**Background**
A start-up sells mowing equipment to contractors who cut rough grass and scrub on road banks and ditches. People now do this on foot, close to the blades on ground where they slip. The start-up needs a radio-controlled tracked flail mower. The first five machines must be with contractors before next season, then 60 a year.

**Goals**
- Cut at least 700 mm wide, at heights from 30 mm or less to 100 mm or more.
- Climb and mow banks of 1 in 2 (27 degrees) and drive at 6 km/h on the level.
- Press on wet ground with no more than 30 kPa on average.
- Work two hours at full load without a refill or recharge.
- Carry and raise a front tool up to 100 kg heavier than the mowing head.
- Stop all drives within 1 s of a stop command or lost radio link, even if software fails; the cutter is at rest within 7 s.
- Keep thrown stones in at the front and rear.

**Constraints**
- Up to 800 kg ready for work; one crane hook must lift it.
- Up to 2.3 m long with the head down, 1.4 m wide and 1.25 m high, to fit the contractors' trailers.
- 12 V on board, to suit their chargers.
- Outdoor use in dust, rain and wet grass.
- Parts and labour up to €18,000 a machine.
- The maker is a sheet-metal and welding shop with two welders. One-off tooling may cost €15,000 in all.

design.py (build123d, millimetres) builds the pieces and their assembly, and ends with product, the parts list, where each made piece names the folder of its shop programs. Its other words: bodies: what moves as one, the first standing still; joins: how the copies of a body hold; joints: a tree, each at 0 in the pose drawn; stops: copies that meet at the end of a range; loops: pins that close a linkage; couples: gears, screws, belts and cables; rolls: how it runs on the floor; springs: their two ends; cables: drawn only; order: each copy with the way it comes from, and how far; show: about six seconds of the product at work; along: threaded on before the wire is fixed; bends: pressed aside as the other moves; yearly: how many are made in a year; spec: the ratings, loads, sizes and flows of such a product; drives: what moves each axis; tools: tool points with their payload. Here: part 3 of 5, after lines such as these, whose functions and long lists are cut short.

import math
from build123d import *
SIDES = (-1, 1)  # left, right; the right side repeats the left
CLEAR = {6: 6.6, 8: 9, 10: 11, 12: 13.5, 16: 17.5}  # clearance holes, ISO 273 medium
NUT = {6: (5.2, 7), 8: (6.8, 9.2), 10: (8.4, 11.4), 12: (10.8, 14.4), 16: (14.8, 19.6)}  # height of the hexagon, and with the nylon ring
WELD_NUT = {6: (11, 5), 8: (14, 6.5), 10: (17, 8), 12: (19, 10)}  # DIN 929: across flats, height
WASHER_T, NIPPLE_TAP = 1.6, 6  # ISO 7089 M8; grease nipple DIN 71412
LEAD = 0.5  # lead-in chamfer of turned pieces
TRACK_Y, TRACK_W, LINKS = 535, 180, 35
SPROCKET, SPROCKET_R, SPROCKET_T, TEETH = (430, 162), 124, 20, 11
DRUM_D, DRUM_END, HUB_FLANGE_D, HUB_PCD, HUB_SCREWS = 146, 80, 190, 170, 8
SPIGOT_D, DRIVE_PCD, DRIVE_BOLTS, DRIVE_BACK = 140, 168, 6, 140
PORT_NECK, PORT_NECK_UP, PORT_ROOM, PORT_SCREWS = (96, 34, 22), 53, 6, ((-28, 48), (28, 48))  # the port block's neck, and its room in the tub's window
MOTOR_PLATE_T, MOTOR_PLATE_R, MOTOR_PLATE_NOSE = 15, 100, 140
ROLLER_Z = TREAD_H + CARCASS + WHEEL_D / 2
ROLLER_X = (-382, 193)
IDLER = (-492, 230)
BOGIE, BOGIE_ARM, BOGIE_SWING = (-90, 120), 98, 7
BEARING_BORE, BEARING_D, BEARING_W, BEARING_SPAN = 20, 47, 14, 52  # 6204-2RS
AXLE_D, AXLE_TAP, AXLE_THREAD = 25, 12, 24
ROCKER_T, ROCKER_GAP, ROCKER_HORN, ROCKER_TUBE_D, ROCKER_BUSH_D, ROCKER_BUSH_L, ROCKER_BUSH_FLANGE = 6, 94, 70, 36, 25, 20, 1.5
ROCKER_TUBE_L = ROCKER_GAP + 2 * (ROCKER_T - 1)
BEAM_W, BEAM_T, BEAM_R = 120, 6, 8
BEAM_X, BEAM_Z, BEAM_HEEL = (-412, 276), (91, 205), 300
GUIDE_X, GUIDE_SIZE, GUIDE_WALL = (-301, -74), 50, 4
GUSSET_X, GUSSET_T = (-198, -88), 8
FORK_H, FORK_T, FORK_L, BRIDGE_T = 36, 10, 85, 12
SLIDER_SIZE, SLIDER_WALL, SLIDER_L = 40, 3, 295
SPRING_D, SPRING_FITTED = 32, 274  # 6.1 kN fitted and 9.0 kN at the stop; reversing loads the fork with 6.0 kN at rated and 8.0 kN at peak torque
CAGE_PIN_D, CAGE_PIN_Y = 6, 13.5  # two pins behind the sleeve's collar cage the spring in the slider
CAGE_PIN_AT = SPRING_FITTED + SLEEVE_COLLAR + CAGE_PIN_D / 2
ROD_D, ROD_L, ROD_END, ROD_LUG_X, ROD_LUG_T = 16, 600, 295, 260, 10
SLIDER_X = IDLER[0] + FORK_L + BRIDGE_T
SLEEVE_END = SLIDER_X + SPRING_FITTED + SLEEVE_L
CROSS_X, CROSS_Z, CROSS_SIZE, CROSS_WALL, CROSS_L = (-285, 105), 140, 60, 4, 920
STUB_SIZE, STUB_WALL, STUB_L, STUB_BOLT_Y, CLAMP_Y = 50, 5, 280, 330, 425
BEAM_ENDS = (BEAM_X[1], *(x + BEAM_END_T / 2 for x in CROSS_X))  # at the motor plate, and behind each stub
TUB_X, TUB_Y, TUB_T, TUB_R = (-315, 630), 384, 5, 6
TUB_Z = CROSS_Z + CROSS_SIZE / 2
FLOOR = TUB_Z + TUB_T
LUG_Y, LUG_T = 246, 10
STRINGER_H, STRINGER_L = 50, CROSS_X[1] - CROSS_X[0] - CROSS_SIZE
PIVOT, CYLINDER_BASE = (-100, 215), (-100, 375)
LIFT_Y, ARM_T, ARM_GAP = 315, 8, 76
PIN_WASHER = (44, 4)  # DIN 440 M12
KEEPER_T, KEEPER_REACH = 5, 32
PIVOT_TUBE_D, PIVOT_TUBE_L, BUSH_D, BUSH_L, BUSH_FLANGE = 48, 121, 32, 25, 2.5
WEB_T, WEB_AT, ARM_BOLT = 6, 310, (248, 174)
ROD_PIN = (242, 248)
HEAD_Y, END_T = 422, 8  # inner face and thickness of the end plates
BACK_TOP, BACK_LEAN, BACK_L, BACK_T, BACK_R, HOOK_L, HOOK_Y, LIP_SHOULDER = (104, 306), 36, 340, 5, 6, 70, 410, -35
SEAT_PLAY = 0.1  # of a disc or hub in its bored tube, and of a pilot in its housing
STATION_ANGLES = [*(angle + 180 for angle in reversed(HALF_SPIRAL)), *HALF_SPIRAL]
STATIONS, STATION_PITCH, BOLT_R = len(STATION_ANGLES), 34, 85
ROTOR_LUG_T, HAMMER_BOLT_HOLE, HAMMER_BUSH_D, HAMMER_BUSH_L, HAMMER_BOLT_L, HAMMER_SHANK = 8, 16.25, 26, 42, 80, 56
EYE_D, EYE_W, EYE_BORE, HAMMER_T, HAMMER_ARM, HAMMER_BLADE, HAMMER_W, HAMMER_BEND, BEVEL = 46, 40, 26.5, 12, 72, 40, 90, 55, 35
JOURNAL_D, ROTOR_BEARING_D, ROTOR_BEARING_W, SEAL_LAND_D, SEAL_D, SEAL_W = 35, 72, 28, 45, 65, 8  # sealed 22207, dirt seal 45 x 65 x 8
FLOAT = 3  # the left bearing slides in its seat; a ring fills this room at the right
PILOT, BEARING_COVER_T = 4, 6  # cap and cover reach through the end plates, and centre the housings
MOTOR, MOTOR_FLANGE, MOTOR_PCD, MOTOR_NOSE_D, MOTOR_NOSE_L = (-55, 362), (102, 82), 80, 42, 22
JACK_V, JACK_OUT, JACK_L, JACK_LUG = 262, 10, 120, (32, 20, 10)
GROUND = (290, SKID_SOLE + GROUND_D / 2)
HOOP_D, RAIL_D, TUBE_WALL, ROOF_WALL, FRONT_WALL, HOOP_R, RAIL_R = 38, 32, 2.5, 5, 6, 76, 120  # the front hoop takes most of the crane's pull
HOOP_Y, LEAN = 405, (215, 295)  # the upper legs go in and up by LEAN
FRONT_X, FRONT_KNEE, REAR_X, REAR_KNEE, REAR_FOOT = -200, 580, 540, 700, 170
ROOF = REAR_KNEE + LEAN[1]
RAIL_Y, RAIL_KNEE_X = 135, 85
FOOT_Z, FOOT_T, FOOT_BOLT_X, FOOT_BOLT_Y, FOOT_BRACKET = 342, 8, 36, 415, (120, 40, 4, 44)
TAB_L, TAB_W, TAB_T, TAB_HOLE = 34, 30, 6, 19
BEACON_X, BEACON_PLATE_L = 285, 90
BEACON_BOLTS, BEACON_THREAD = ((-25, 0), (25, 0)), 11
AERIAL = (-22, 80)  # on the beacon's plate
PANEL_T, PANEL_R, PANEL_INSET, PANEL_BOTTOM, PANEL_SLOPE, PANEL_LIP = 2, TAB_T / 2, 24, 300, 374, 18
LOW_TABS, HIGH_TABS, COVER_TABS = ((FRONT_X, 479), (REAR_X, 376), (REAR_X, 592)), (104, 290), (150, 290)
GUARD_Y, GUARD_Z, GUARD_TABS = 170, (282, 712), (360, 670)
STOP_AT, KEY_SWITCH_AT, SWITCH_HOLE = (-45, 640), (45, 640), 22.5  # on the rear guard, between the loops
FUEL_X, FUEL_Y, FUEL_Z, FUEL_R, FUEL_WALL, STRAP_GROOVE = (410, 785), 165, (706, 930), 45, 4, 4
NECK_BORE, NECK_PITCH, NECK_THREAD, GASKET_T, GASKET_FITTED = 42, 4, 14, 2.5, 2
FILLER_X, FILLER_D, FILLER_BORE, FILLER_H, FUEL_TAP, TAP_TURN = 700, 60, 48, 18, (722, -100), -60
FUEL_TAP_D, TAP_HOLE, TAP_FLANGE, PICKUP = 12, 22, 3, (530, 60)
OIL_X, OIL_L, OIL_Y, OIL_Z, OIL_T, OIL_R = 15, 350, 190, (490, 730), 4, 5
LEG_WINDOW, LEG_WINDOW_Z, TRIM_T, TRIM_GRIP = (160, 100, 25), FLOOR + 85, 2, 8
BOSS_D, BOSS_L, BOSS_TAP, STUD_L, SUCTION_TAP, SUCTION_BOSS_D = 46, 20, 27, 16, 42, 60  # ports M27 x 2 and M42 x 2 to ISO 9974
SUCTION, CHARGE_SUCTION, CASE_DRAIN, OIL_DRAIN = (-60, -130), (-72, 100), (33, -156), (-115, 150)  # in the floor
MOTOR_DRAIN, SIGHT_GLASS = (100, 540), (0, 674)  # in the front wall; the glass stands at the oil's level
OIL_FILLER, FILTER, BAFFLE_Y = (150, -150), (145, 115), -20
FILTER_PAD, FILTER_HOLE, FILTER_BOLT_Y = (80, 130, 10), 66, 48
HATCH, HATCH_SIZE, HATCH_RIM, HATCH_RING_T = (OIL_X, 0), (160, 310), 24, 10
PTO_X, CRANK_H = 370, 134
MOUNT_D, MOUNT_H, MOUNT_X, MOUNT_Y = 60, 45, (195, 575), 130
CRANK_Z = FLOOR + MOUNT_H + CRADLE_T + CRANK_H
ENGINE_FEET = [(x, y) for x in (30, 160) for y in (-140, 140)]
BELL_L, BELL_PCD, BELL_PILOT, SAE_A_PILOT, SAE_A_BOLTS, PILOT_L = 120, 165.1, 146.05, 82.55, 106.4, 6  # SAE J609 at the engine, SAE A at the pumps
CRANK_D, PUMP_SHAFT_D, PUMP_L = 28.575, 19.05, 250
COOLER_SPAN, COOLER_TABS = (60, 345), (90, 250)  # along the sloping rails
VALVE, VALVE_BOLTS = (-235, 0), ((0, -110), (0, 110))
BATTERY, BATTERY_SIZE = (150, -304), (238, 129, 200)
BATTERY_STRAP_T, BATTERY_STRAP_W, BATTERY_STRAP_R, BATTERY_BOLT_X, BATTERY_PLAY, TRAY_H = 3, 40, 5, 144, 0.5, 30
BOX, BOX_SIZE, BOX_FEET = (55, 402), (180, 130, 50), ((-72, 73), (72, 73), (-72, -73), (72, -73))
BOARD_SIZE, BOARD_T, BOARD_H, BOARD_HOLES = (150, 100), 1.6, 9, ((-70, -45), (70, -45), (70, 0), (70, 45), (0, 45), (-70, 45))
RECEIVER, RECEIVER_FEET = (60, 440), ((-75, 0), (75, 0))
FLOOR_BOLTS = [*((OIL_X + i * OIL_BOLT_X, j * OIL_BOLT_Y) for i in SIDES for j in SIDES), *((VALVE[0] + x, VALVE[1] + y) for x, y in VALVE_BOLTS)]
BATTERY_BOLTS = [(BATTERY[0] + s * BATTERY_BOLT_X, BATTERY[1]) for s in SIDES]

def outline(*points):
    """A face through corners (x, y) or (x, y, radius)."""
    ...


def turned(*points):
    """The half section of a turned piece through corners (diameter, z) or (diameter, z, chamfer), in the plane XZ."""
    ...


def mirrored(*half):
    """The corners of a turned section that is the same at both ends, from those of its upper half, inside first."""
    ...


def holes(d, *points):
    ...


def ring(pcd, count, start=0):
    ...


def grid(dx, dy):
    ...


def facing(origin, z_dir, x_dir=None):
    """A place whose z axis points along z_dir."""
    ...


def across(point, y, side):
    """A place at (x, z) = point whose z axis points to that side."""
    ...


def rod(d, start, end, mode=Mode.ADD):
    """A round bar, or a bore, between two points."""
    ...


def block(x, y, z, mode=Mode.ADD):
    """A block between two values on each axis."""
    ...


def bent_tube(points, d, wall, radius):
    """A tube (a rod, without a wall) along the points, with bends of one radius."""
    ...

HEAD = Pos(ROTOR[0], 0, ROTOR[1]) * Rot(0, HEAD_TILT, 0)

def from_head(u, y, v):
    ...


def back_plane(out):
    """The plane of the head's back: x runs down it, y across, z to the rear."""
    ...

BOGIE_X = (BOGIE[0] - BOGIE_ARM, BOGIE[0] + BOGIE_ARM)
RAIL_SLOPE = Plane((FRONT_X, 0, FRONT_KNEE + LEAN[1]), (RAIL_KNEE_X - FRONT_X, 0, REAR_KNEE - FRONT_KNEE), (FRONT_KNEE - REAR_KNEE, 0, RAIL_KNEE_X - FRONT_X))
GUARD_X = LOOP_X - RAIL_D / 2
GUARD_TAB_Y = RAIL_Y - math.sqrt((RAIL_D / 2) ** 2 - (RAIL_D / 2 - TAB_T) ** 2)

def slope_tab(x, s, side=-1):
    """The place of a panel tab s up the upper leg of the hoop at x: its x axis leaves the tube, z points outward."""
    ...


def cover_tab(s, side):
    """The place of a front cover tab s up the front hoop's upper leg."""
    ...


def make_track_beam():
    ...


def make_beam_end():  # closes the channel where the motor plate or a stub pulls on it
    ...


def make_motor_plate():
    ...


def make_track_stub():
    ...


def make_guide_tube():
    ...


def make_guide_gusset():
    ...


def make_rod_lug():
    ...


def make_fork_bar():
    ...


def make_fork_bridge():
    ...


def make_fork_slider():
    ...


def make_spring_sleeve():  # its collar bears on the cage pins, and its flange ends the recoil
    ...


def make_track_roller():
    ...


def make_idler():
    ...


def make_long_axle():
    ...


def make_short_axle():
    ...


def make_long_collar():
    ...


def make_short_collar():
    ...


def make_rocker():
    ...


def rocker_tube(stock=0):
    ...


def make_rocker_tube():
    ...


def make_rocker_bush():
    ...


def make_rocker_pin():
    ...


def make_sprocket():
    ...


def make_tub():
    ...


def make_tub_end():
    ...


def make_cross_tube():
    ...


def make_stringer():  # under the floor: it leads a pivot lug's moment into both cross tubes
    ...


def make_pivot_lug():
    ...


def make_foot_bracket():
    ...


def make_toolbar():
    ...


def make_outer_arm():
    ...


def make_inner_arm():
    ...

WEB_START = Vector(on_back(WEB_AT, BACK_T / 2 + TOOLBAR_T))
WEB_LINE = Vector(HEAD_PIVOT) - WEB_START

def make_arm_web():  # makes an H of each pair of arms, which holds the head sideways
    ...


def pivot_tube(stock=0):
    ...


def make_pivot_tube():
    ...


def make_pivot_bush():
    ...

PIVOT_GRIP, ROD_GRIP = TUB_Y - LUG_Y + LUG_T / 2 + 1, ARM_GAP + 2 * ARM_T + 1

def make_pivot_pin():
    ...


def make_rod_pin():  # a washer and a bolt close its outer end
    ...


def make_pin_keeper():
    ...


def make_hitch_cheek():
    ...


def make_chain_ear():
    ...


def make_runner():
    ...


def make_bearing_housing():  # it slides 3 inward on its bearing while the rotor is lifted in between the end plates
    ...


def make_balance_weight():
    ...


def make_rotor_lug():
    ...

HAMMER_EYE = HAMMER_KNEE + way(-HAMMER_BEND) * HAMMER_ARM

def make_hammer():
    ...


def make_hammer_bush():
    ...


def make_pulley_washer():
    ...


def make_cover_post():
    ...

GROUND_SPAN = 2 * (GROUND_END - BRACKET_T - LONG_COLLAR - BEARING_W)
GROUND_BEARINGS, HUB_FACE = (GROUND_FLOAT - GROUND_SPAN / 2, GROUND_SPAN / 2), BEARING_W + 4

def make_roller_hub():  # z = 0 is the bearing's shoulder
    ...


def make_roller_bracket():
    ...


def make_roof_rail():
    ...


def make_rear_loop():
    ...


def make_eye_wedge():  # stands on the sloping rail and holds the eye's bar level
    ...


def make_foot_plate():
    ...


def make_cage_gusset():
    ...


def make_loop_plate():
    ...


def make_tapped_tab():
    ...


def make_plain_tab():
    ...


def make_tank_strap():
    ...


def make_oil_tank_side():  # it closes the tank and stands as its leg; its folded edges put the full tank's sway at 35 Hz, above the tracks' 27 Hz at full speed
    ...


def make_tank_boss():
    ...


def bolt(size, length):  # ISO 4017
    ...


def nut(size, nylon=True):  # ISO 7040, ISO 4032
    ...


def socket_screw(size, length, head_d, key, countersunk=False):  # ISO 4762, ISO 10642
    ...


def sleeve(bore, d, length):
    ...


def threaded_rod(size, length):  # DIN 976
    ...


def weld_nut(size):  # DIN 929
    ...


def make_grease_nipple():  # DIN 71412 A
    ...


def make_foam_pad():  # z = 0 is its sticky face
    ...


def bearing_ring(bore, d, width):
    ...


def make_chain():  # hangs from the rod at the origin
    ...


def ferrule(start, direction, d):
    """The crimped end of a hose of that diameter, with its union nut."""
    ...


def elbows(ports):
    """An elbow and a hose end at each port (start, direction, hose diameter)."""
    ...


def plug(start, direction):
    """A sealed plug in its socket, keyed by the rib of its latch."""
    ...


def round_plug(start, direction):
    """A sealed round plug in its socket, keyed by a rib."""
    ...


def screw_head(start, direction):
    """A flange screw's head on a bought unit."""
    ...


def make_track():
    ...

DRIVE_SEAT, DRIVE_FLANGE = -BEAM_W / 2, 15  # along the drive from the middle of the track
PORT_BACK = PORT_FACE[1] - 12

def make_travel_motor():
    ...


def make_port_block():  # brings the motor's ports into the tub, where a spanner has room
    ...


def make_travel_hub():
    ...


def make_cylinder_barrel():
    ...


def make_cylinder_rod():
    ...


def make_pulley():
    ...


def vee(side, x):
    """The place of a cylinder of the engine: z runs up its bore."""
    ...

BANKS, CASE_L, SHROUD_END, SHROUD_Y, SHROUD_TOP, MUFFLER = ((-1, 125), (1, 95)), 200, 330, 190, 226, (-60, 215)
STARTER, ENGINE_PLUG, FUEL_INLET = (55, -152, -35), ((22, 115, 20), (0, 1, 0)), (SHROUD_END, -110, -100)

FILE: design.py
def make_engine_block():
    with BuildPart() as engine:
        with BuildSketch(Plane.YZ):
            RectangleRounded(230, 232, 40)
        extrude(amount=CASE_L)
        block((10, 180), (-155, 155), (-CRANK_H, 22 - CRANK_H))
        for side, x in BANKS:
            with BuildSketch(Plane(vee(side, x)).offset(80)):
                RectangleRounded(104, 96, 25)
            extrude(amount=165)
            for z in range(135, 240, 14):  # cooling fins
                with BuildSketch(Plane(vee(side, x)).offset(z)):
                    RectangleRounded(140, 120 if z > 200 else 130, 20)
                extrude(amount=4)
            with BuildSketch(Plane(vee(side, x)).offset(245)):  # valve cover
                RectangleRounded(120, 88, 25)
            extrude(amount=32, taper=15)
            with BuildSketch(Plane(vee(side, x)).offset(277)):  # its rib
                SlotOverall(84, 14)
            extrude(amount=3, taper=20)
        rod(72, STARTER, (CASE_L, *STARTER[1:]))
        block((STARTER[0] + 60, CASE_L), (STARTER[1], 0), (STARTER[2] - 20, STARTER[2] + 20))
        rod(12, STARTER, (STARTER[0] - 12, *STARTER[1:]))  # battery stud
        add(plug(*ENGINE_PLUG))
        rod(76, (100, 100, -40), (100, 190, -40))  # oil filter
        block((130, CASE_L), (-35, 35), (100, SHROUD_TOP))  # carburettor
        block((140, 190), (35, 72), (172, 214))  # its throttle actuator
        rod(BELL_PILOT, (0, 0, 0), (PILOT_L + 1, 0, 0), Mode.SUBTRACT)
        rod(CRANK_D + 0.1, (0, 0, 0), (CASE_L - 10, 0, 0), Mode.SUBTRACT)
        for y, z in ring(BELL_PCD, 4, 45):
            rod(8, (0, y, z), (20, y, z), Mode.SUBTRACT)
        for x, y in ENGINE_FEET:
            rod(10, (x, y, -CRANK_H), (x, y, 22 - CRANK_H), Mode.SUBTRACT)
    return engine.part


def make_engine_shroud():
    low = 10 - CRANK_H
    with BuildPart() as shroud:
        with BuildSketch(Plane.YZ.offset(CASE_L)):
            add(outline((-SHROUD_Y, low, 50), (SHROUD_Y, low, 50), (SHROUD_Y, SHROUD_TOP, 40), (-SHROUD_Y, SHROUD_TOP, 40)))
        extrude(amount=SHROUD_END - CASE_L)
        fillet(faces().sort_by(Axis.X)[-1].edges(), 14)
        rod(14, FUEL_INLET, Vector(FUEL_INLET) + Vector(14, 0, 0))
        for side in SIDES:
            add(screw_head((246, side * SHROUD_Y, 118), (0, side, 0)))
    return shroud.part


def make_fan_screen():
    with BuildPart() as screen:
        with BuildSketch(Plane.YZ):
            Circle(108)
        extrude(amount=12, taper=20)
        with BuildSketch(Plane.YZ.offset(12)):
            with PolarLocations(64, 18):
                Rectangle(60, 7)
        extrude(amount=-9, mode=Mode.SUBTRACT)
    return screen.part


def make_engine_cowl():
    with BuildPart() as cowl:
        with BuildSketch(Plane.XZ):
            add(outline((95, -15, 10), (220, -22, 10), (283, 14, 8), (208, 138, 4), (200, 84, 8), (95, 84, 10)))
        extrude(amount=6, both=True)
        for side in SIDES:
            add(screw_head((181, side * 6, -10), (0, side, 0)))
    return cowl.part


CLEANER_FRONT, CLEANER_REAR, CLEANER_SEAM = Vector(110, 120), Vector(355, 150), 27


def cleaner_flank(side, along, up):
    """A place on the air cleaner's flank; z points outward."""
    line = CLEANER_REAR - CLEANER_FRONT
    spot = CLEANER_FRONT + line * along
    return Plane((spot.X, side * spot.Y, SHROUD_TOP + up), (line.X, side * line.Y, 0), (-line.Y, side * line.X, 0))


def make_air_cleaner():
    (x0, y0, _), (x1, y1, _) = CLEANER_FRONT, CLEANER_REAR
    plan = outline((x0, -y0, 35), (x1, -y1, 45), (x1, y1, 45), (x0, y0, 35))
    with BuildPart() as cleaner:
        with BuildSketch(Plane.XY.offset(SHROUD_TOP)):
            add(plan)
        extrude(amount=87)
        fillet(faces().sort_by(Axis.Z)[-1].edges(), 24)
        with BuildSketch(Plane.XY.offset(SHROUD_TOP + CLEANER_SEAM)):  # seam between base and cover
            add(offset(plan, 1, mode=Mode.PRIVATE))
            add(offset(plan, -1.5, mode=Mode.PRIVATE), mode=Mode.SUBTRACT)
        extrude(amount=2, mode=Mode.SUBTRACT)
        screw = cleaner_flank(-1, 0.48, 10)
        add(screw_head(screw.origin, screw.z_dir))
    return cleaner.part


def make_filter_door():  # the element draws out through it to the right, between hoop and guard
    with BuildPart() as door:
        with BuildSketch(cleaner_flank(1, 0.59, 32)):
            RectangleRounded(112, 54, 8)
        extrude(amount=7)
        with BuildSketch(cleaner_flank(1, 0.59, 32).offset(7)):  # its two clips
            with GridLocations(92, 0, 2, 1):
                RectangleRounded(14, 22, 3)
        extrude(amount=5)
    return door.part


def make_muffler():
    x, z = MUFFLER
    with BuildPart() as muffler:
        rod(110, (x, -190, z), (x, 190, z))
        fillet(edges().filter_by(GeomType.CIRCLE), 15)
        for side, bank in BANKS:
            add(bent_tube([(x, side * 145, z - 20), (x, side * 145, 145), (bank - 70, side * 145, 145)], 30, 0, 35))
        add(bent_tube([(x, 180, z), (x, 250, z), (SHROUD_END - 60, 250, z)], 32, 1.5, 50))
    return muffler.part


def keyed_shaft(d, start, end, key):
    with BuildPart() as shaft:
        rod(d, (start, 0, 0), (end, 0, 0))
        block(key, (-d / 9, d / 9), (0, d / 2 + d / 10))
    return shaft.part


def make_crankshaft():  # 1 1/8 inch
    return keyed_shaft(CRANK_D, -70, CASE_L - 10.2, (-68, -22))


def make_pump_shaft():  # 3/4 inch
    return keyed_shaft(PUMP_SHAFT_D, 10.2 - PUMP_L, 42, (12, 40))

def make_coupling():
    with BuildPart() as coupling:
        rod(66, (-110, 0, 0), (-20, 0, 0))
        rod(80, (-90, 0, 0), (-55, 0, 0))
        for d, span in ((CRANK_D, (-72, -20)), (PUMP_SHAFT_D, (-110, -76))):
            rod(d, (span[0], 0, 0), (span[1], 0, 0), Mode.SUBTRACT)
            block(span, (-d / 9, d / 9), (0, d / 2 + d / 10 + 0.2), Mode.SUBTRACT)
    return coupling.part


def make_bell_housing():  # SAE A at the pump's end
    with BuildPart() as bell:
        revolve(turned((116, -PILOT_L), (BELL_PILOT - SEAT_PLAY, -PILOT_L, 1), (BELL_PILOT - SEAT_PLAY, 0), (BELL_PCD + 22, 0), (BELL_PCD + 22, 12), (134, 12, 3), (134, BELL_L, 2), (SAE_A_PILOT + 0.05, BELL_L), (SAE_A_PILOT + 0.05, BELL_L - 18), (116, BELL_L - 18)), Axis.Z)
        for x, y in ring(BELL_PCD, 4, 45):
            rod(CLEAR[8], (x, y, 0), (x, y, 12), Mode.SUBTRACT)
        for x, y in ring(SAE_A_BOLTS, 2):
            rod(10, (x, y, BELL_L), (x, y, BELL_L - 18), Mode.SUBTRACT)
    return bell.part


def sae_a_flange(x, bore):
    with BuildSketch(Plane.YZ.offset(x)) as flange:
        add(outline((SAE_A_BOLTS / 2 + 21, 0, 13), (0, 64, 48), (-SAE_A_BOLTS / 2 - 21, 0, 13), (0, -64, 48)))
        holes(bore, *ring(SAE_A_BOLTS, 2))
    return flange.sketch


PUMP_Y, PUMP_SECTIONS, PUMP_PORT_Z, GEAR_PUMP_L, SUCTION_HOSE, COIL_Y, COIL_Z = 40, (-185, -90), 40, 150, 44, 85, 94
PUMP_PORTS = [((x, side * (PUMP_Y + 18), z), (0.8, side * 0.6, 0), 18) for side, x in zip(SIDES, PUMP_SECTIONS) for z in (PUMP_PORT_Z, -PUMP_PORT_Z)]  # G1/2
PUMP_DRAINS = [((x, side * (PUMP_Y + 18), 0), (0.8, side * 0.6, 0), 10) for side, x in zip(SIDES, PUMP_SECTIONS)]  # the track motors drain into the pump's case
PUMP_PLUGS = [((x, COIL_Y, COIL_Z), (0, 1, 0)) for x in PUMP_SECTIONS]
GEAR_PORTS = [((-45, -PUMP_Y - 22, 30), (-1, -0.25, 0), 18), ((-115, -PUMP_Y - 22, 0), (0, 0, -1), 12)]
BRAKE_VALVE_X, BRAKE_VALVE_Z, CHARGE_FILTER_X = -33, (75, 105), -150
BRAKE_PORTS = [((BRAKE_VALVE_X, side * (PUMP_Y + 10), 90), (0.6, side * 0.7, -0.4), 10) for side in SIDES]  # G1/4
BRAKE_PLUG = ((BRAKE_VALVE_X, 15, 130), (0, 1, 0))
CHARGE_INLET, CASE_OUTLET = ((-112, 96, -42), (-1, 0, 0), 28), ((CASE_DRAIN[0] - PTO_X + BELL_L, -PUMP_Y - 8, -25), (0, -1, 0))
GEAR_INLET, GEAR_INLET_TAIL, GEAR_INLET_Z, SUCTION_BEND_R = ((SUCTION[0], 157, -149), (0, -1, 0)), 72, -32, 40  # for a suction hose of 32 bore, which passes under the pump


def make_travel_pump():
    with BuildPart() as pump:
        extrude(sae_a_flange(0, CLEAR[10]), amount=-13)
        rod(SAE_A_PILOT, (0, 0, 0), (PILOT_L, 0, 0))
        with BuildSketch(Plane.YZ.offset(-13)):
            RectangleRounded(2 * PUMP_Y, 150, 15)
        extrude(amount=26 - PUMP_L)
        extrude(sae_a_flange(-PUMP_L, 10), amount=13)
        for x, socket in zip(PUMP_SECTIONS, PUMP_PLUGS):
            block((x - 30, x + 30), (-PUMP_Y, PUMP_Y), (60, 113))  # servo, with a coil at each side
            rod(36, (x, -COIL_Y, COIL_Z), (x, COIL_Y, COIL_Z))
            add(plug(*socket))
        for (x, y, z), _, d in PUMP_PORTS + PUMP_DRAINS:
            rod(d + 6, (x, 0, z), (x, y, z))
        elbows(PUMP_PORTS + PUMP_DRAINS)
        (x, y, z), (out_x, out_y, out_z) = CHARGE_INLET[0], CASE_OUTLET[0]
        rod(30, (x, 0, z), (x, y, z))
        elbows([CHARGE_INLET])
        rod(22, (out_x, 0, out_z), (out_x, out_y, out_z))
        block((BRAKE_VALVE_X - 16, BRAKE_VALVE_X + 16), (-PUMP_Y, PUMP_Y), BRAKE_VALVE_Z)  # brake valve with its coil
        rod(34, (BRAKE_VALVE_X, 0, BRAKE_VALVE_Z[1]), (BRAKE_VALVE_X, 0, BRAKE_VALVE_Z[1] + 48))
        add(plug(*BRAKE_PLUG))
        rod(14, *(port[0] for port in BRAKE_PORTS))
        elbows(BRAKE_PORTS)
        rod(68, (CHARGE_FILTER_X, 0, -75), (CHARGE_FILTER_X, 0, -155))  # spin-on charge filter
        rod(SAE_A_PILOT + 0.05, (-PUMP_L, 0, 0), (PILOT_L + 1 - PUMP_L, 0, 0), Mode.SUBTRACT)
        rod(PUMP_SHAFT_D + 0.1, (10 - PUMP_L, 0, 0), (PILOT_L, 0, 0), Mode.SUBTRACT)
    return pump.part


def make_gear_pump():
    with BuildPart() as pump:
        extrude(sae_a_flange(0, CLEAR[10]), amount=-13)
        with BuildSketch(Plane.YZ.offset(-13)):
            RectangleRounded(2 * PUMP_Y, 104, 14)
        extrude(amount=13 - GEAR_PUMP_L)
        for (x, y, z), _, d in GEAR_PORTS:
            rod(d + 4, (x, 0, z), (x, y, z))
        elbows(GEAR_PORTS)
        rod(SAE_A_PILOT, (0, 0, 0), (PILOT_L, 0, 0))
        (x, y, z), _ = GEAR_INLET  # flanged suction bend, with the clamped end of its hose
        block((x - 32, x + 32), (0, PUMP_Y + 10), (GEAR_INLET_Z - 21, GEAR_INLET_Z + 21))
        add(bent_tube([(x, PUMP_Y, GEAR_INLET_Z), (x, y, GEAR_INLET_Z), (x, y, z), (x, y - GEAR_INLET_TAIL, z)], 38, 0, SUCTION_BEND_R))
        rod(SUCTION_HOSE + 4, (x, y - SUCTION_BEND_R, z), (x, y - GEAR_INLET_TAIL, z))
    return pump.part


def make_engine_mount():
    with BuildPart() as mount:
        revolve(turned(*mirrored((0, MOUNT_H / 2 - 16), (10, MOUNT_H / 2 - 16), (10, MOUNT_H / 2), (MOUNT_D, MOUNT_H / 2), (MOUNT_D, MOUNT_H / 2 - 4), (MOUNT_D - 8, 6))), Axis.Z)
    return mount.part


VALVE_L, VALVE_W, VALVE_H, VALVE_COILS, VALVE_ROW = 190, 100, 100, (-55, 0, 55), 27
LIFT_PORTS = [((VALVE_ROW, side * y, VALVE_H), (0, 0, 1), 12) for side in SIDES for y in (78, 44)]
VALVE_RETURN, VALVE_PLUG = ((VALVE_ROW, 0, VALVE_H), (0, 0, 1), 22), ((VALVE_W / 2, 70, 75), (1, 0, 0))
VALVE_INLET = ((-30, -VALVE_L / 2 - 18, 30), (0.2, 0, 1), 18)  # from the rotor's pump
VALVE_ELBOWS = [((VALVE_W / 2 + 15, 82, 25), (0.45, -0.9, 0), 12),  # from the lift's pump
                *(((-VALVE_W / 2 - 18, side * 60, 65), (-0.35, side * 0.3, 0.9), 22) for side in SIDES)]  # to the rotor, and back from it
ACCUMULATOR_PORT, ACCUMULATOR_TAP, ACCUMULATOR_STUD = (-30, VALVE_L / 2, 62), 18, 12


def make_valve_block():
    with BuildPart() as valves:
        block((-VALVE_W / 2, VALVE_W / 2), (-VALVE_L / 2, VALVE_L / 2), (0, VALVE_H))
        with BuildSketch():
            RectangleRounded(40, 2 * VALVE_BOLTS[1][1] + 26, 8)
            holes(CLEAR[8], *VALVE_BOLTS)
        extrude(amount=8)
        for y in VALVE_COILS:
            rod(38, (-VALVE_ROW, y, VALVE_H), (-VALVE_ROW, y, VALVE_H + 60))
            rod(18, (-VALVE_ROW, y, VALVE_H), (-VALVE_ROW, y, VALVE_H + 72))
        for port in (*LIFT_PORTS, VALVE_RETURN):
            add(ferrule(*port))
        for (x, y, z), _, d in VALVE_ELBOWS:
            rod(d + 4, (0, y, z), (x, y, z))
        (x, y, z), _, d = VALVE_INLET
        rod(d + 4, (x, 0, z), (x, y, z))
        elbows([*VALVE_ELBOWS, VALVE_INLET])
        rod(ACCUMULATOR_TAP, ACCUMULATOR_PORT, Vector(ACCUMULATOR_PORT) - Vector(0, ACCUMULATOR_STUD + 2, 0), Mode.SUBTRACT)
        add(plug(*VALVE_PLUG))
    return valves.part


def make_accumulator():  # keeps the lift's float pressure over bumps
    with BuildPart() as vessel:
        with BuildSketch(Plane.XY.offset(24)):
            Circle(48)
        extrude(amount=84)
        fillet(edges().filter_by(GeomType.CIRCLE), 32)
        revolve(turned((0, -ACCUMULATOR_STUD), (ACCUMULATOR_TAP, -ACCUMULATOR_STUD, 1), (ACCUMULATOR_TAP, 0), (28, 0), (28, 122, 2), (0, 122)), Axis.Z)  # stud, neck and the gas valve's cap
        with BuildSketch(Plane.XY.offset(3)):
            RegularPolygon(15, 6, major_radius=False)
        extrude(amount=14)
    return vessel.part


BATTERY_POSTS, BATTERY_POST_H = ((95, 42), (-95, 42)), 20  # plus, minus


def battery_posts(places, z, mode=Mode.ADD):
    with BuildSketch(Plane.XY.offset(z)) as feet:
        with Locations(*places):
            Circle(9)
    extrude(feet.sketch, amount=BATTERY_POST_H, taper=3, mode=mode)


def make_battery():  # JIS B24
    with BuildPart() as battery:
        with BuildSketch():
            RectangleRounded(*BATTERY_SIZE[:2], 6)
        extrude(amount=BATTERY_SIZE[2])
        fillet(edges().filter_by(Plane.XY), 5)
        battery_posts(BATTERY_POSTS, BATTERY_SIZE[2])
    return battery.part


TERMINAL = (44, 30, 26)


def make_terminal():  # the clamp in its cover
    with BuildPart() as terminal:
        with BuildSketch():
            RectangleRounded(*TERMINAL[:2], 6)
        extrude(amount=TERMINAL[2])
        fillet(faces().sort_by(Axis.Z)[-1].edges(), 4)
        battery_posts([(0, 0)], 0, Mode.SUBTRACT)
    return terminal.part


BOX_WALL, BOX_LID_SCREWS, SOCKET_H = 4, grid(168, 118), 36
REAR_SOCKETS, BOTTOM_SOCKETS = (-33, -11, 11, 33), (-55, -33, -11, 11, 33, 55)
SOCKETS = [((BOX_SIZE[0] / 2, y, SOCKET_H), (1, 0, 0)) for y in REAR_SOCKETS] + [((x, BOX_SIZE[1] / 2, SOCKET_H), (0, 1, 0)) for x in BOTTOM_SOCKETS]
HEADER_INSET, HEADER_H = 21, 10  # each socket's lead is plugged on the board so far from the box's outside


def make_control_box():
    l, w, h = BOX_SIZE
    with BuildPart() as box:
        with BuildSketch():
            RectangleRounded(l, w, 6)
        extrude(amount=h)
        with BuildSketch(Plane.XY.offset(BOX_WALL)):
            Rectangle(l - 2 * BOX_WALL, w - 2 * BOX_WALL)
            with Locations(*BOX_LID_SCREWS):
                RectangleRounded(12, 12, 3, mode=Mode.SUBTRACT)
        extrude(amount=h, mode=Mode.SUBTRACT)
        with BuildSketch():
            with Locations(*BOX_FEET):
                RectangleRounded(22, 20, 4)
            holes(CLEAR[6], *BOX_FEET)
        extrude(amount=BOX_WALL)
        for x, y in BOARD_HOLES:
            rod(7, (x, y, BOX_WALL), (x, y, BOARD_H))
            rod(3, (x, y, BOARD_H - 7), (x, y, BOARD_H), Mode.SUBTRACT)
        for x, y in BOX_LID_SCREWS:
            rod(4, (x, y, h - 12), (x, y, h), Mode.SUBTRACT)
        for socket in SOCKETS:
            add(round_plug(*socket))
    return box.part


def make_control_lid():
    with BuildPart() as lid:
        with BuildSketch():
            RectangleRounded(*BOX_SIZE[:2], 6)
            holes(4.5, *BOX_LID_SCREWS)
        extrude(amount=4)
    return lid.part


RECEIVER_PLUG, AERIAL_PLUG = ((-20, -35, 18), (0, -1, 0)), ((-40, 35, 18), (0, 1, 0))


def make_receiver():
    with BuildPart() as receiver:
        with BuildSketch():
            RectangleRounded(2 * RECEIVER_FEET[1][0] + 18, 30, 6)
            holes(CLEAR[6], *RECEIVER_FEET)
        extrude(amount=4)
        with BuildSketch():
            RectangleRounded(126, 70, 8)
        extrude(amount=34)
        add(round_plug(*AERIAL_PLUG))
        add(plug(*RECEIVER_PLUG))
    return receiver.part


AERIAL_STUD = 22


def make_aerial():
    with BuildPart() as aerial:
        revolve(turned((0, -AERIAL_STUD), (12, -AERIAL_STUD, 0.6), (12, 0), (32, 0), (32, 8), (24, 14), (20, 50, 4), (0, 50)), Axis.Z)
    return aerial.part


COOLER_Y, COOLER_DROP, COOLER_T = RAIL_Y - RAIL_D / 2 - 4, 14, 48
COOLER_BOSSES = [(s, side * (RAIL_Y - RAIL_D / 2 - TAB_HOLE)) for s in COOLER_TABS for side in SIDES]
COOLER_HEADERS, COOLER_PORT_Y = (COOLER_SPAN[0] + 17, COOLER_SPAN[1] - 17), -92
COOLER_PORTS = [((COOLER_SPAN[0] - 18, COOLER_PORT_Y, -COOLER_T), (-1, 0, -0.9), 22), ((COOLER_HEADERS[1], COOLER_PORT_Y, -COOLER_DROP - COOLER_T - 18), (0.9, -0.3, -0.4), 22)]  # in, out
FAN_PLUG = ((0, 38, -42), (0, 1, 0))


def make_oil_cooler():
    with BuildPart() as cooler:
        block(COOLER_SPAN, (-COOLER_Y, COOLER_Y), (-COOLER_DROP - COOLER_T, -COOLER_DROP))
        with BuildSketch(Plane.XY.offset(-COOLER_DROP)):  # air ways between the tubes
            with Locations((sum(COOLER_SPAN) / 2, 0)):
                with GridLocations(0, 14, 1, 13):
                    Rectangle(COOLER_SPAN[1] - COOLER_SPAN[0] - 70, 8)
        extrude(amount=-COOLER_T, mode=Mode.SUBTRACT)
        for x, y in COOLER_BOSSES:
            rod(18, (x, y, -COOLER_DROP), (x, y, -TAB_T / 2))
            rod(6, (x, y, -COOLER_DROP), (x, y, -TAB_T / 2), Mode.SUBTRACT)
        for x, (port, _, d) in zip(COOLER_HEADERS, COOLER_PORTS):
            rod(d + 4, (x, COOLER_PORT_Y, -COOLER_T), port)
        elbows(COOLER_PORTS)
    return cooler.part


def make_cooler_fan():
    with BuildPart() as fan:
        with BuildSketch():
            Circle(106)
            with PolarLocations(0, 7):
                add(outline((42, -10), (96, -24), (96, 24), (42, 10)), mode=Mode.SUBTRACT)
        extrude(amount=-30)
        rod(78, (0, 0, 0), (0, 0, -56))
        add(plug(*FAN_PLUG))
    return fan.part


FILTER_PORT = ((32, 0, 27), (1, 0, 0), 22)


def make_return_filter():
    with BuildPart() as part:
        with BuildSketch():
            add(outline((50, 0, 34), (0, 68, 12), (-50, 0, 34), (0, -68, 12)))
            holes(CLEAR[8], *[(0, s * FILTER_BOLT_Y) for s in SIDES])
        extrude(amount=8)
        revolve(turned((0, -210), (32, -210), (32, -140), (64, -140, 6), (64, 0), (72, 0), (72, 46, 4), (24, 46), (24, 54), (0, 54)), Axis.Z)  # its down pipe ends under the oil on a bank too
        add(ferrule(*FILTER_PORT))
    return part.part


def threaded_fitting(bore, *head, size=BOSS_TAP):
    with BuildPart() as part:
        revolve(turned((bore, -STUD_L), (size, -STUD_L, 1), (size, 0), *head, (bore, head[-1][1])), Axis.Z)
    return part.part


def make_breather():
    return threaded_fitting(0, (34, 0), (34, 6), (56, 6, 2), (56, 32, 6))


ADAPTER_L, SUCTION_TAIL_L = 16, 44


def make_hose_adapter():
    return threaded_fitting(19, (34, 0), (34, 10, 1), (30, 10), (30, ADAPTER_L, 1))


def make_suction_tail():  # with the clamped end of its hose
    return threaded_fitting(32, (54, 0), (54, 12, 1), (SUCTION_HOSE + 4, 12), (SUCTION_HOSE + 4, SUCTION_TAIL_L, 1), size=SUCTION_TAP)


def hexagon_plug(window):
    with BuildPart() as part:
        add(threaded_fitting(0, (34, 0), (34, 3)))
        with BuildSketch():
            RegularPolygon(15, 6, major_radius=False)
        extrude(amount=11)
        if window:
            rod(window, (0, 0, 9), (0, 0, 11), Mode.SUBTRACT)
    return part.part


def make_drain_plug():
    return hexagon_plug(0)


def make_filler_plug():
    return hexagon_plug(0)


def make_sight_glass():
    return hexagon_plug(20)


def make_filler_neck():  # z = 0 is the top of the tank
    with BuildPart() as neck:
        revolve(turned((NECK_BORE, -FUEL_WALL), (FILLER_BORE, -FUEL_WALL, LEAD), (FILLER_BORE, 0), (FILLER_D + 14, 0), (FILLER_D + 14, 3), (FILLER_D, 3), (FILLER_D, FILLER_H, LEAD), (NECK_BORE, FILLER_H)), Axis.Z)
    return neck.part


def make_fuel_cap():  # z = 0 is the top of the neck
    with BuildPart() as cap:
        revolve(turned((0, GASKET_FITTED), (FILLER_D, GASKET_FITTED), (FILLER_D, -NECK_THREAD), (FILLER_D + 12, -NECK_THREAD), (FILLER_D + 12, 8, 3), (0, 8)), Axis.Z)
    return cap.part


TAP_SPOUT, TAP_STEM, PICKUP_SPOUT = (0, -24, -10), 22, ((22, 0, 10), (1, 0, 0))


def make_tap_boss():  # z = 0 is the underside of the tank
    with BuildPart() as boss:
        revolve(turned((FUEL_TAP_D, -TAP_FLANGE), (TAP_HOLE + 10, -TAP_FLANGE), (TAP_HOLE + 10, 0), (TAP_HOLE, 0), (TAP_HOLE, 10, LEAD), (FUEL_TAP_D, 10)), Axis.Z)
    return boss.part


def make_fuel_tap():  # z = 0 is its sealing face; the pick-up's hose goes on its stem
    with BuildPart() as tap_:
        revolve(turned((0, -17), (20, -17, 2), (20, 0), (FUEL_TAP_D, 0), (FUEL_TAP_D, TAP_FLANGE + 10, LEAD), (7, TAP_FLANGE + 10), (7, TAP_STEM), (0, TAP_STEM)), Axis.Z)
        rod(11, (0, 0, TAP_SPOUT[2]), TAP_SPOUT)
        rod(5, (0, 0, TAP_SPOUT[2] - 3), (0, 0, TAP_STEM), Mode.SUBTRACT)
        rod(5, (0, 0, TAP_SPOUT[2]), TAP_SPOUT, Mode.SUBTRACT)
    return tap_.part


def make_fuel_pickup():  # a weighted strainer, which slides with the petrol on a bank
    with BuildPart() as weight:
        revolve(turned((0, 0), (28, 0, 2), (28, 20, 5), (0, 20)), Axis.Z)
        rod(7, (0, 0, PICKUP_SPOUT[0][2]), PICKUP_SPOUT[0])
    return weight.part


BEACON_GLAND = 24


def make_beacon():
    with BuildPart() as beacon:
        revolve(turned((0, -BEACON_GLAND), (12, -BEACON_GLAND, 0.6), (12, 0), (72, 0), (72, 16), (66, 16), (64, 50, 4), (48, 50), (44, 59, 4), (0, 59)), Axis.Z)
        for x, y in BEACON_BOLTS:
            rod(6, (x, y, 0), (x, y, BEACON_THREAD), Mode.SUBTRACT)
    return beacon.part


SWITCH_PLUG = ((0, 0, -18), (0, 0, -1))


def make_stop_button():
    with BuildPart() as button:
        add(round_plug(*SWITCH_PLUG))
        revolve(turned((0, -18), (22, -18, 1), (22, 0), (30, 0), (30, 8), (20, 8), (20, 16), (40, 16), (40, 28, 5), (0, 28)), Axis.Z)
    return button.part


def make_key_switch():
    with BuildPart() as switch:
        add(round_plug(*SWITCH_PLUG))
        revolve(turned((0, -18), (22, -18, 1), (22, 0), (30, 0), (30, 6, 2), (0, 6)), Axis.Z)
        with BuildSketch(Plane.XZ):
            add(outline((-5, 6), (5, 6), (12, 14, 3), (12, 28, 6), (-12, 28, 6), (-12, 14, 3)))
        extrude(amount=2, both=True)
    return switch.part


def make_edge_trim():  # guards the cables in a window of the oil tank's legs
    (w, h, r), wall = LEG_WINDOW, OIL_T / 2
    with BuildPart() as trim:
        with BuildSketch(Plane.XZ) as lips:
            RectangleRounded(w + 2 * TRIM_GRIP, h + 2 * TRIM_GRIP, r + TRIM_GRIP)
            RectangleRounded(w - 2 * TRIM_T, h - 2 * TRIM_T, r - TRIM_T, mode=Mode.SUBTRACT)
        extrude(amount=wall + TRIM_T, both=True)
        with BuildSketch(Plane.XZ):
            add(lips.sketch_local)
            RectangleRounded(w, h, r, mode=Mode.SUBTRACT)
        extrude(amount=wall, both=True, mode=Mode.SUBTRACT)
    return trim.part


def make_tube_plug():
    with BuildPart() as cap:
        revolve(turned((0, -3), (HOOP_D, -3, 1), (HOOP_D, 0), (HOOP_D - 2 * TUBE_WALL + 0.6, 0), (HOOP_D - 2 * TUBE_WALL + 0.6, 14, 2), (0, 14)), Axis.Z)
    return cap.part


# ---------------------------------------------------------------- places

def flat(y):
    """The place of a plate that is drawn in the plane XZ."""
    return Pos(0, y, 0)


def in_head(point, y, side):
    return HEAD * across(point, y, side)


def wheel_places(wheels, offset):
    """Both ends of those wheels, on both tracks; z points away from the wheel's middle."""
    return [across(p, s * TRACK_Y + e * offset, e) for s in SIDES for p in wheels for e in SIDES]


FIXED_ROLLERS, BOGIE_ROLLERS = [[(x, ROLLER_Z) for x in xs] for xs in (ROLLER_X, BOGIE_X)]
WHEELS = [*FIXED_ROLLERS, *BOGIE_ROLLERS, IDLER]
ALONG_X = Rot(0, 90, 0)
ROD_EYE = from_head(ROD_PIN[0], 0, ROD_PIN[1])
CYLINDER_LINE = ROD_EYE - Vector(CYLINDER_BASE[0], 0, CYLINDER_BASE[1])
CYLINDER_TOP = Vector(CYLINDER_LINE.Z, 0, -CYLINDER_LINE.X).normalized()
TRAVEL_MOTORS = [across(SPROCKET, s * TRACK_Y, s) * Rot(0, 0, 90 + 90 * s) for s in SIDES]
BARRELS = [facing((CYLINDER_BASE[0], s * LIFT_Y, CYLINDER_BASE[1]), CYLINDER_LINE, tuple(CYLINDER_TOP)) for s in SIDES]
ENGINE = Pos(PTO_X, 0, CRANK_Z)
PUMP = ENGINE * Pos(-BELL_L, 0, 0)
STATION = [HEAD * Pos(0, (k - (STATIONS - 1) / 2) * STATION_PITCH, 0) * Rot(0, angle, 0) for k, angle in enumerate(STATION_ANGLES)]
NUT_SIDE = [-1 if k < STATIONS / 2 else 1 for k in range(STATIONS)]  # every hammer's bolt draws out toward the middle
HANG = Pos(BOLT_R, 0, 0) * Rot(180, 0, 0) * Rot(0, 180 - HAMMER_BEND, 0) * Pos(-HAMMER_EYE.X, 0, -HAMMER_EYE.Y)
PANEL_TABS = [place for s in SIDES for place in [*(facing((x + (1 if x == FRONT_X else -1) * HOOP_D / 2, s * HOOP_Y, z), (0, s, 0), (1 if x == FRONT_X else -1, 0, 0)) for x, z in LOW_TABS),
                                                 *(slope_tab(x, up, s) for x in (FRONT_X, REAR_X) for up in HIGH_TABS)]]
FRONT_TABS = [cover_tab(up, s) for s in SIDES for up in COVER_TABS]
REAR_TABS = [facing((GUARD_X + TAB_T / 2, s * GUARD_TAB_Y, z), (1, 0, 0), (0, -s, 0)) for s in SIDES for z in GUARD_TABS]
RAIL_TABS = [RAIL_SLOPE.location * facing((up, s * (RAIL_Y - RAIL_D / 2), 0), (0, 0, 1), (0, -s, 0)) for s in SIDES for up in COOLER_TABS]
CONTROL_BOX = across(BOX, OIL_Y + OIL_T, 1)
RADIO = across(RECEIVER, -OIL_Y - OIL_T, -1)
STOP, KEY_SWITCH = [facing((GUARD_X - PANEL_T, *at), (1, 0, 0)) for at in (STOP_AT, KEY_SWITCH_AT)]
TAP = Pos(*FUEL_TAP, FUEL_Z[0] - TAP_FLANGE) * Rot(0, 0, TAP_TURN)
FUEL_PICKUP, ROOF_AERIAL = Pos(*PICKUP, FUEL_Z[0] + FUEL_WALL), Pos(BEACON_X + AERIAL[0], AERIAL[1], ROOF + TAB_T / 2)
BOX_BOLTS = [place * Pos(x, y, 0) for place, feet in ((CONTROL_BOX, BOX_FEET), (RADIO, RECEIVER_FEET)) for x, y in feet]
CLAMPS = [facing((x, s * CLAMP_Y, CROSS_Z), (-k, 0, 0)) for s in SIDES for x, k in zip(CROSS_X, SIDES)]
PIVOT_TUBES = [across(PIVOT, s * LIFT_Y, 1) * Rot(0, 0, -90) for s in SIDES]  # nipple up
ROCKER_TUBES = [across(BOGIE, s * TRACK_Y, 1) * Rot(0, 0, 90) for s in SIDES]  # nipple down
ROTOR_BEARINGS = [in_head((0, 0), FLOAT / 2 + PILOT - HEAD_Y, 1), in_head((0, 0), HEAD_Y - PILOT, -1)]
GROUND_RINGS = [in_head(GROUND, y, e) for y, e in zip(GROUND_BEARINGS, SIDES)]
FAN = RAIL_SLOPE.location * Pos(sum(COOLER_SPAN) / 2 - 12, 0, -COOLER_DROP - COOLER_T)
ROTOR_MOTOR = HEAD * Pos(MOTOR[0], HEAD_Y, MOTOR[1])
OIL_TOP, DOWN = OIL_Z[1] + OIL_T, Rot(180, 0, 0)
SUCTION_BOSS, *FLOOR_BOSSES = [Pos(x, y, OIL_Z[0]) * DOWN for x, y in (SUCTION, CHARGE_SUCTION, CASE_DRAIN, OIL_DRAIN)]
BOSS_FACE, HATCH_SEAT = Pos(0, 0, BOSS_L - OIL_T), Pos(*HATCH, OIL_TOP + HATCH_RING_T + GASKET_FITTED)
BOSSES = [*FLOOR_BOSSES, *(facing((OIL_X - OIL_L / 2, y, z), (-1, 0, 0)) for y, z in (MOTOR_DRAIN, SIGHT_GLASS)), Pos(*OIL_FILLER, OIL_TOP), HATCH_SEAT * Pos(0, 0, OIL_T)]
ADAPTERS = [BOSSES[k] * BOSS_FACE for k in (0, 1, 3)]
JACK = HEAD * Pos(MOTOR[0], HEAD_Y + END_T, JACK_V)
FOOT_BOLTS = [Pos(FRONT_X + k * FOOT_BOLT_X, s * FOOT_BOLT_Y, FOOT_Z) for s in SIDES for k in SIDES]
GEAR_PUMP, VALVE_BLOCK, RETURN_FILTER, ON_TRAY = PUMP * Pos(-PUMP_L, 0, 0), Pos(*VALVE, FLOOR), Pos(*FILTER, OIL_TOP + FILTER_PAD[2]), Pos(*BATTERY, FLOOR + BATTERY_STRAP_T)
LIFT_PINS = [*(across(p, s * (LUG_Y - LUG_T / 2), s) for s in SIDES for p in (PIVOT, CYLINDER_BASE)),
             *(HEAD * facing((ROD_PIN[0], s * (LIFT_Y - ARM_GAP / 2 - ARM_T), ROD_PIN[1]), (0, s, 0), (0, 0, -1)) for s in SIDES)]

if __name__ == "__main__":
    beam, motor_plate, stub, guide, gusset, rod_lug = make_track_beam(), make_motor_plate(), make_track_stub(), make_guide_tube(), make_guide_gusset(), make_rod_lug()
    fork_bar, bridge, slider, spring_sleeve, spring = make_fork_bar(), make_fork_bridge(), make_fork_slider(), make_spring_sleeve(), sleeve(ROD_D + 0.5, SPRING_D, SPRING_FITTED)
    roller, idler, long_axle, short_axle, long_collar, short_collar = make_track_roller(), make_idler(), make_long_axle(), make_short_axle(), make_long_collar(), make_short_collar()
    inner_ring, outer_ring, tension_rod = bearing_ring(BEARING_BORE, 28.6, BEARING_W), bearing_ring(28.7, BEARING_D, BEARING_W), threaded_rod(ROD_D, ROD_L)
    rocker, rocker_tube, rocker_bush, rocker_pin = make_rocker(), make_rocker_tube(), make_rocker_bush(), make_rocker_pin()
    travel_motor, travel_hub, sprocket, track = make_travel_motor(), make_travel_hub(), make_sprocket(), make_track()
    cross_tube, pivot_lug, foot_bracket, stringer, beam_end = make_cross_tube(), make_pivot_lug(), make_foot_bracket(), make_stringer(), make_beam_end()
    nipple, foam_pad, terminal, washer, switch_nut = make_grease_nipple(), make_foam_pad(), make_terminal(), sleeve(8.4, 16, WASHER_T), sleeve(22, 30, 6)
    outer_arm, inner_arm, pivot_tube, pivot_bush, pivot_pin, rod_pin, keeper = make_outer_arm(), make_inner_arm(), make_pivot_tube(), make_pivot_bush(), make_pivot_pin(), make_rod_pin(), make_pin_keeper()
    barrel, piston, cheek, ear, chain, post = make_cylinder_barrel(), make_cylinder_rod(), make_hitch_cheek(), make_chain_ear(), make_chain(), make_cover_post()
    housing, rotor_lug, flail, pulley, roller_hub, bracket = make_bearing_housing(), make_rotor_lug(), make_hammer(), make_pulley(), make_roller_hub(), make_roller_bracket()
    flail_bush, pulley_washer, tube_plug, pin_washer = make_hammer_bush(), make_pulley_washer(), make_tube_plug(), sleeve(CLEAR[AXLE_TAP], *PIN_WASHER)
    rotor_inner, rotor_outer, seal = bearing_ring(JOURNAL_D, 47, ROTOR_BEARING_W), bearing_ring(47.1, ROTOR_BEARING_D, ROTOR_BEARING_W), bearing_ring(SEAL_LAND_D, SEAL_D + 0.3, SEAL_W)
    rail, loop, foot_plate, cage_gusset, loop_plate, tapped_tab, plain_tab = make_roof_rail(), make_rear_loop(), make_foot_plate(), make_cage_gusset(), make_loop_plate(), make_tapped_tab(), make_plain_tab()
    tank_strap, tank_side, edge_trim, boss, adapter, mount, cowl = make_tank_strap(), make_oil_tank_side(), make_edge_trim(), make_tank_boss(), make_hose_adapter(), make_engine_mount(), make_engine_cowl()

    eye_wedge, port_block, arm_web, runner, weight, cage_pin = make_eye_wedge(), make_port_block(), make_arm_web(), make_runner(), make_balance_weight(), sleeve(3.5, CAGE_PIN_D + 0.05, SLIDER_SIZE)
    m6x10, m6x12, m6x16, m8x16, m8x20, m8x25 = [bolt(d, length) for d, length in ((6, 10), (6, 12), (6, 16), (8, 16), (8, 20), (8, 25))]
    m10x16, m10x20, m10x25, m10x30, m12x25, m12x30, m12x80, m16x80 = [bolt(d, length) for d, length in ((10, 16), (10, 20), (10, 25), (10, 30), (12, 25), (12, 30), (12, 80), (16, HAMMER_BOLT_L))]
    nut6, nut8, nut12, nut16, plain12, plain16 = nut(6), nut(8), nut(12), nut(16), nut(12, False), nut(16, False)
    weld6, weld8, weld10, weld12 = [weld_nut(size) for size in WELD_NUT]
    cap3, cap4, cap8x25, cap8x35, cap8x80 = socket_screw(3, 6, 5.5, 2.5), socket_screw(4, 12, 7, 3), *(socket_screw(8, length, 13, 6) for length in (25, 35, 80))
    sunk8x20, sunk8x25 = [socket_screw(8, length, 17.92, 5, True) for length in (20, 25)]
    assembly = Compound(children=[
        make_tub(),  # Tub-1
        Pos(TUB_X[1], 0, FLOOR) * make_tub_end(),  # Tub end-1
        *[across((x, CROSS_Z), 0, 1) * Rot(0, 0, 90 + 90 * k) * cross_tube for x, k in zip(CROSS_X, SIDES)],  # Cross tube
        *[Pos(CROSS_X[0] + CROSS_SIZE / 2, s * LUG_Y, TUB_Z - STRINGER_H / 2) * ALONG_X * stringer for s in SIDES],  # Stringer
        *[Pos(x, y, TUB_Z) * DOWN * nut8 for x, y in FLOOR_BOLTS],  # Floor nut
        *[Pos(x, y, TUB_Z) * DOWN * weld8 for x, y in BATTERY_BOLTS],  # Battery nut
        *[place * Pos(0, 0, CROSS_SIZE / 2) * weld12 for place in CLAMPS],  # Clamp nut
        *[place * Pos(0, 0, STUB_SIZE / 2 + 30) * m12x30 for place in CLAMPS],  # Clamp bolt
        *[place * Pos(0, 0, CROSS_SIZE / 2 + WELD_NUT[12][1]) * plain12 for place in CLAMPS],  # Jam nut
        *[flat(s * LUG_Y) * pivot_lug for s in SIDES],  # Pivot lug
        *[facing((FRONT_X, s * TUB_Y, FOOT_Z - FOOT_BRACKET[1] / 2), (0, s, 0), (-s, 0, 0)) * foot_bracket for s in SIDES],  # Foot bracket
        *[flat(s * TRACK_Y) * beam for s in SIDES],  # Track beam
        *[Pos(x, s * TRACK_Y, 0) * beam_end for s in SIDES for x in BEAM_ENDS],  # Beam end
        *[Pos(SPROCKET[0], s * (TRACK_Y - (BEAM_W + MOTOR_PLATE_T) / 2), SPROCKET[1]) * motor_plate for s in SIDES],  # Motor plate
        *[across((x, CROSS_Z), s * (TRACK_Y - BEAM_W / 2), -s) * stub for s in SIDES for x in CROSS_X],  # Track stub
        *[facing((x + k * CROSS_SIZE / 2, s * STUB_BOLT_Y, CROSS_Z), (k, 0, 0)) * m12x80 for s in SIDES for x, k in zip(CROSS_X, SIDES)],  # Stub bolt
        *[facing((x - k * CROSS_SIZE / 2, s * STUB_BOLT_Y, CROSS_Z), (-k, 0, 0)) * nut12 for s in SIDES for x, k in zip(CROSS_X, SIDES)],  # Stub nut
        *[Pos(GUIDE_X[0], s * TRACK_Y, IDLER[1]) * ALONG_X * guide for s in SIDES],  # Guide tube
        *[Pos(x, s * TRACK_Y + e * GUIDE_SIZE / 2, BEAM_Z[1]) * Rot(0, 0, 90 - 90 * e) * gusset for s in SIDES for x in GUSSET_X for e in SIDES],  # Guide gusset
        *[Pos(ROD_LUG_X, s * TRACK_Y, IDLER[1]) * rod_lug for s in SIDES],  # Rod lug
        *[Pos(IDLER[0], s * TRACK_Y + e * (ROCKER_GAP + FORK_T) / 2, IDLER[1]) * fork_bar for s in SIDES for e in SIDES],  # Fork bar
        *[Pos(IDLER[0] + FORK_L, s * TRACK_Y, IDLER[1]) * bridge for s in SIDES],  # Fork bridge
        *[Pos(SLIDER_X, s * TRACK_Y, IDLER[1]) * ALONG_X * slider for s in SIDES],  # Fork slider
        *[Pos(SLIDER_X, s * TRACK_Y, IDLER[1]) * ALONG_X * spring for s in SIDES],  # Recoil spring
        *[Pos(SLIDER_X + SPRING_FITTED, s * TRACK_Y, IDLER[1]) * ALONG_X * spring_sleeve for s in SIDES],  # Spring sleeve
        *[Pos(SLIDER_X + CAGE_PIN_AT, s * TRACK_Y + e * CAGE_PIN_Y, IDLER[1] - SLIDER_SIZE / 2) * cage_pin for s in SIDES for e in SIDES],  # Cage pin
        *[Pos(ROD_END, s * TRACK_Y, IDLER[1]) * ALONG_X * tension_rod for s in SIDES],  # Tension rod
        *[Pos(x, s * TRACK_Y, IDLER[1]) * ALONG_X * plain16 for s in SIDES for x in (SLEEVE_END, SLEEVE_END + NUT[16][0], ROD_LUG_X - NUT[16][0], ROD_LUG_X + ROD_LUG_T)],  # Tension nut
        *[across(p, s * TRACK_Y, 1) * roller for s in SIDES for p in WHEELS[:4]],  # Track roller
        *[across(IDLER, s * TRACK_Y, 1) * idler for s in SIDES],  # Idler
        *[across(p, s * TRACK_Y, 1) * long_axle for s in SIDES for p in WHEELS[:2]],  # Long axle
        *[across(p, s * TRACK_Y, 1) * short_axle for s in SIDES for p in WHEELS[2:]],  # Short axle
        *[place * inner_ring for place in wheel_places(WHEELS, BEARING_SPAN / 2) + GROUND_RINGS],  # Inner ring
        *[place * outer_ring for place in wheel_places(WHEELS, BEARING_SPAN / 2) + GROUND_RINGS],  # Outer ring
        *[place * long_collar for place in wheel_places(WHEELS[:2], BEARING_SPAN / 2 + BEARING_W) + [in_head(GROUND, e * (GROUND_SPAN / 2 + BEARING_W), e) for e in SIDES]],  # Long collar
        *[place * short_collar for place in wheel_places(WHEELS[2:], BEARING_SPAN / 2 + BEARING_W)],  # Short collar
        *[place * m12x25 for place in wheel_places([*FIXED_ROLLERS, BOGIE], BEAM_W / 2)],  # Beam bolt
        *[place * m12x25 for place in wheel_places(BOGIE_ROLLERS, ROCKER_GAP / 2 + ROCKER_T)],  # Bogie bolt
        *[place * m12x30 for place in wheel_places([IDLER], ROCKER_GAP / 2 + FORK_T)],  # Idler bolt
        *[Pos(BOGIE[0], s * TRACK_Y + e * (ROCKER_GAP + ROCKER_T) / 2, BOGIE[1]) * rocker for s in SIDES for e in SIDES],  # Rocker
        *[place * rocker_tube for place in ROCKER_TUBES],  # Rocker tube
        *[place * rocker_bush for place in wheel_places([BOGIE], ROCKER_TUBE_L / 2)],  # Rocker bush
        *[across(BOGIE, s * TRACK_Y, 1) * rocker_pin for s in SIDES],  # Rocker pin
        *[place * travel_motor for place in TRAVEL_MOTORS],  # Travel motor
        *[place * port_block for place in TRAVEL_MOTORS],  # Port block
        *[place * Pos(x, y, PORT_BACK) * DOWN * cap8x80 for place in TRAVEL_MOTORS for x, y in PORT_SCREWS],  # Port screw
        *[across(SPROCKET, s * TRACK_Y, s) * travel_hub for s in SIDES],  # Travel hub
        *[across(SPROCKET, s * TRACK_Y, s) * Pos(x, y, DRIVE_SEAT - MOTOR_PLATE_T) * DOWN * m10x30 for s in SIDES for x, y in ring(DRIVE_PCD, DRIVE_BOLTS)],  # Drive bolt
        *[across(SPROCKET, s * TRACK_Y, s) * sprocket for s in SIDES],  # Sprocket
        *[across(SPROCKET, s * TRACK_Y, s) * Pos(x, y, SPROCKET_T / 2) * cap8x35 for s in SIDES for x, y in ring(HUB_PCD, HUB_SCREWS)],  # Sprocket screw
        *[flat(s * TRACK_Y) * track for s in SIDES],  # Track
        HEAD * back_plane(BACK_T / 2).location * make_toolbar(),  # Toolbar-1
        *[HEAD * flat(s * (LIFT_Y + (ARM_GAP + ARM_T) / 2)) * outer_arm for s in SIDES],  # Outer arm
        *[HEAD * flat(s * (LIFT_Y - (ARM_GAP + ARM_T) / 2)) * inner_arm for s in SIDES],  # Inner arm
        *[place * pivot_tube for place in PIVOT_TUBES],  # Pivot tube
        *[HEAD * Pos(WEB_START.X, s * LIFT_Y, WEB_START.Y) * Rot(0, WEB_LINE.get_angle(Vector(1, 0)), 0) * arm_web for s in SIDES],  # Arm web
        *[in_head(ARM_BOLT, s * (LIFT_Y + ARM_GAP / 2 + ARM_T), s) * m10x16 for s in SIDES],  # Arm bolt
        *[place * Pos(d / 2, 0, 0) * ALONG_X * nipple for places, d in ((PIVOT_TUBES, PIVOT_TUBE_D), (ROCKER_TUBES, ROCKER_TUBE_D)) for place in places],  # Grease nipple
        *[across(PIVOT, s * LIFT_Y + e * PIVOT_TUBE_L / 2, e) * pivot_bush for s in SIDES for e in SIDES],  # Pivot bush
        *[place * pivot_pin for place in LIFT_PINS[:4]],  # Pivot pin
        *[place * rod_pin for place in LIFT_PINS[4:]],  # Rod pin
        *[place * Pos(0, 0, ROD_GRIP) * pin_washer for place in LIFT_PINS[4:]],  # Pin washer
        *[place * Pos(0, 0, ROD_GRIP + PIN_WASHER[1]) * m12x25 for place in LIFT_PINS[4:]],  # Pin bolt
        *[place * keeper for place in LIFT_PINS],  # Pin keeper
        *[place * Pos(KEEPER_REACH, 0, -KEEPER_T) * DOWN * m8x16 for place in LIFT_PINS],  # Keeper bolt
        *[place * barrel for place in BARRELS],  # Cylinder barrel
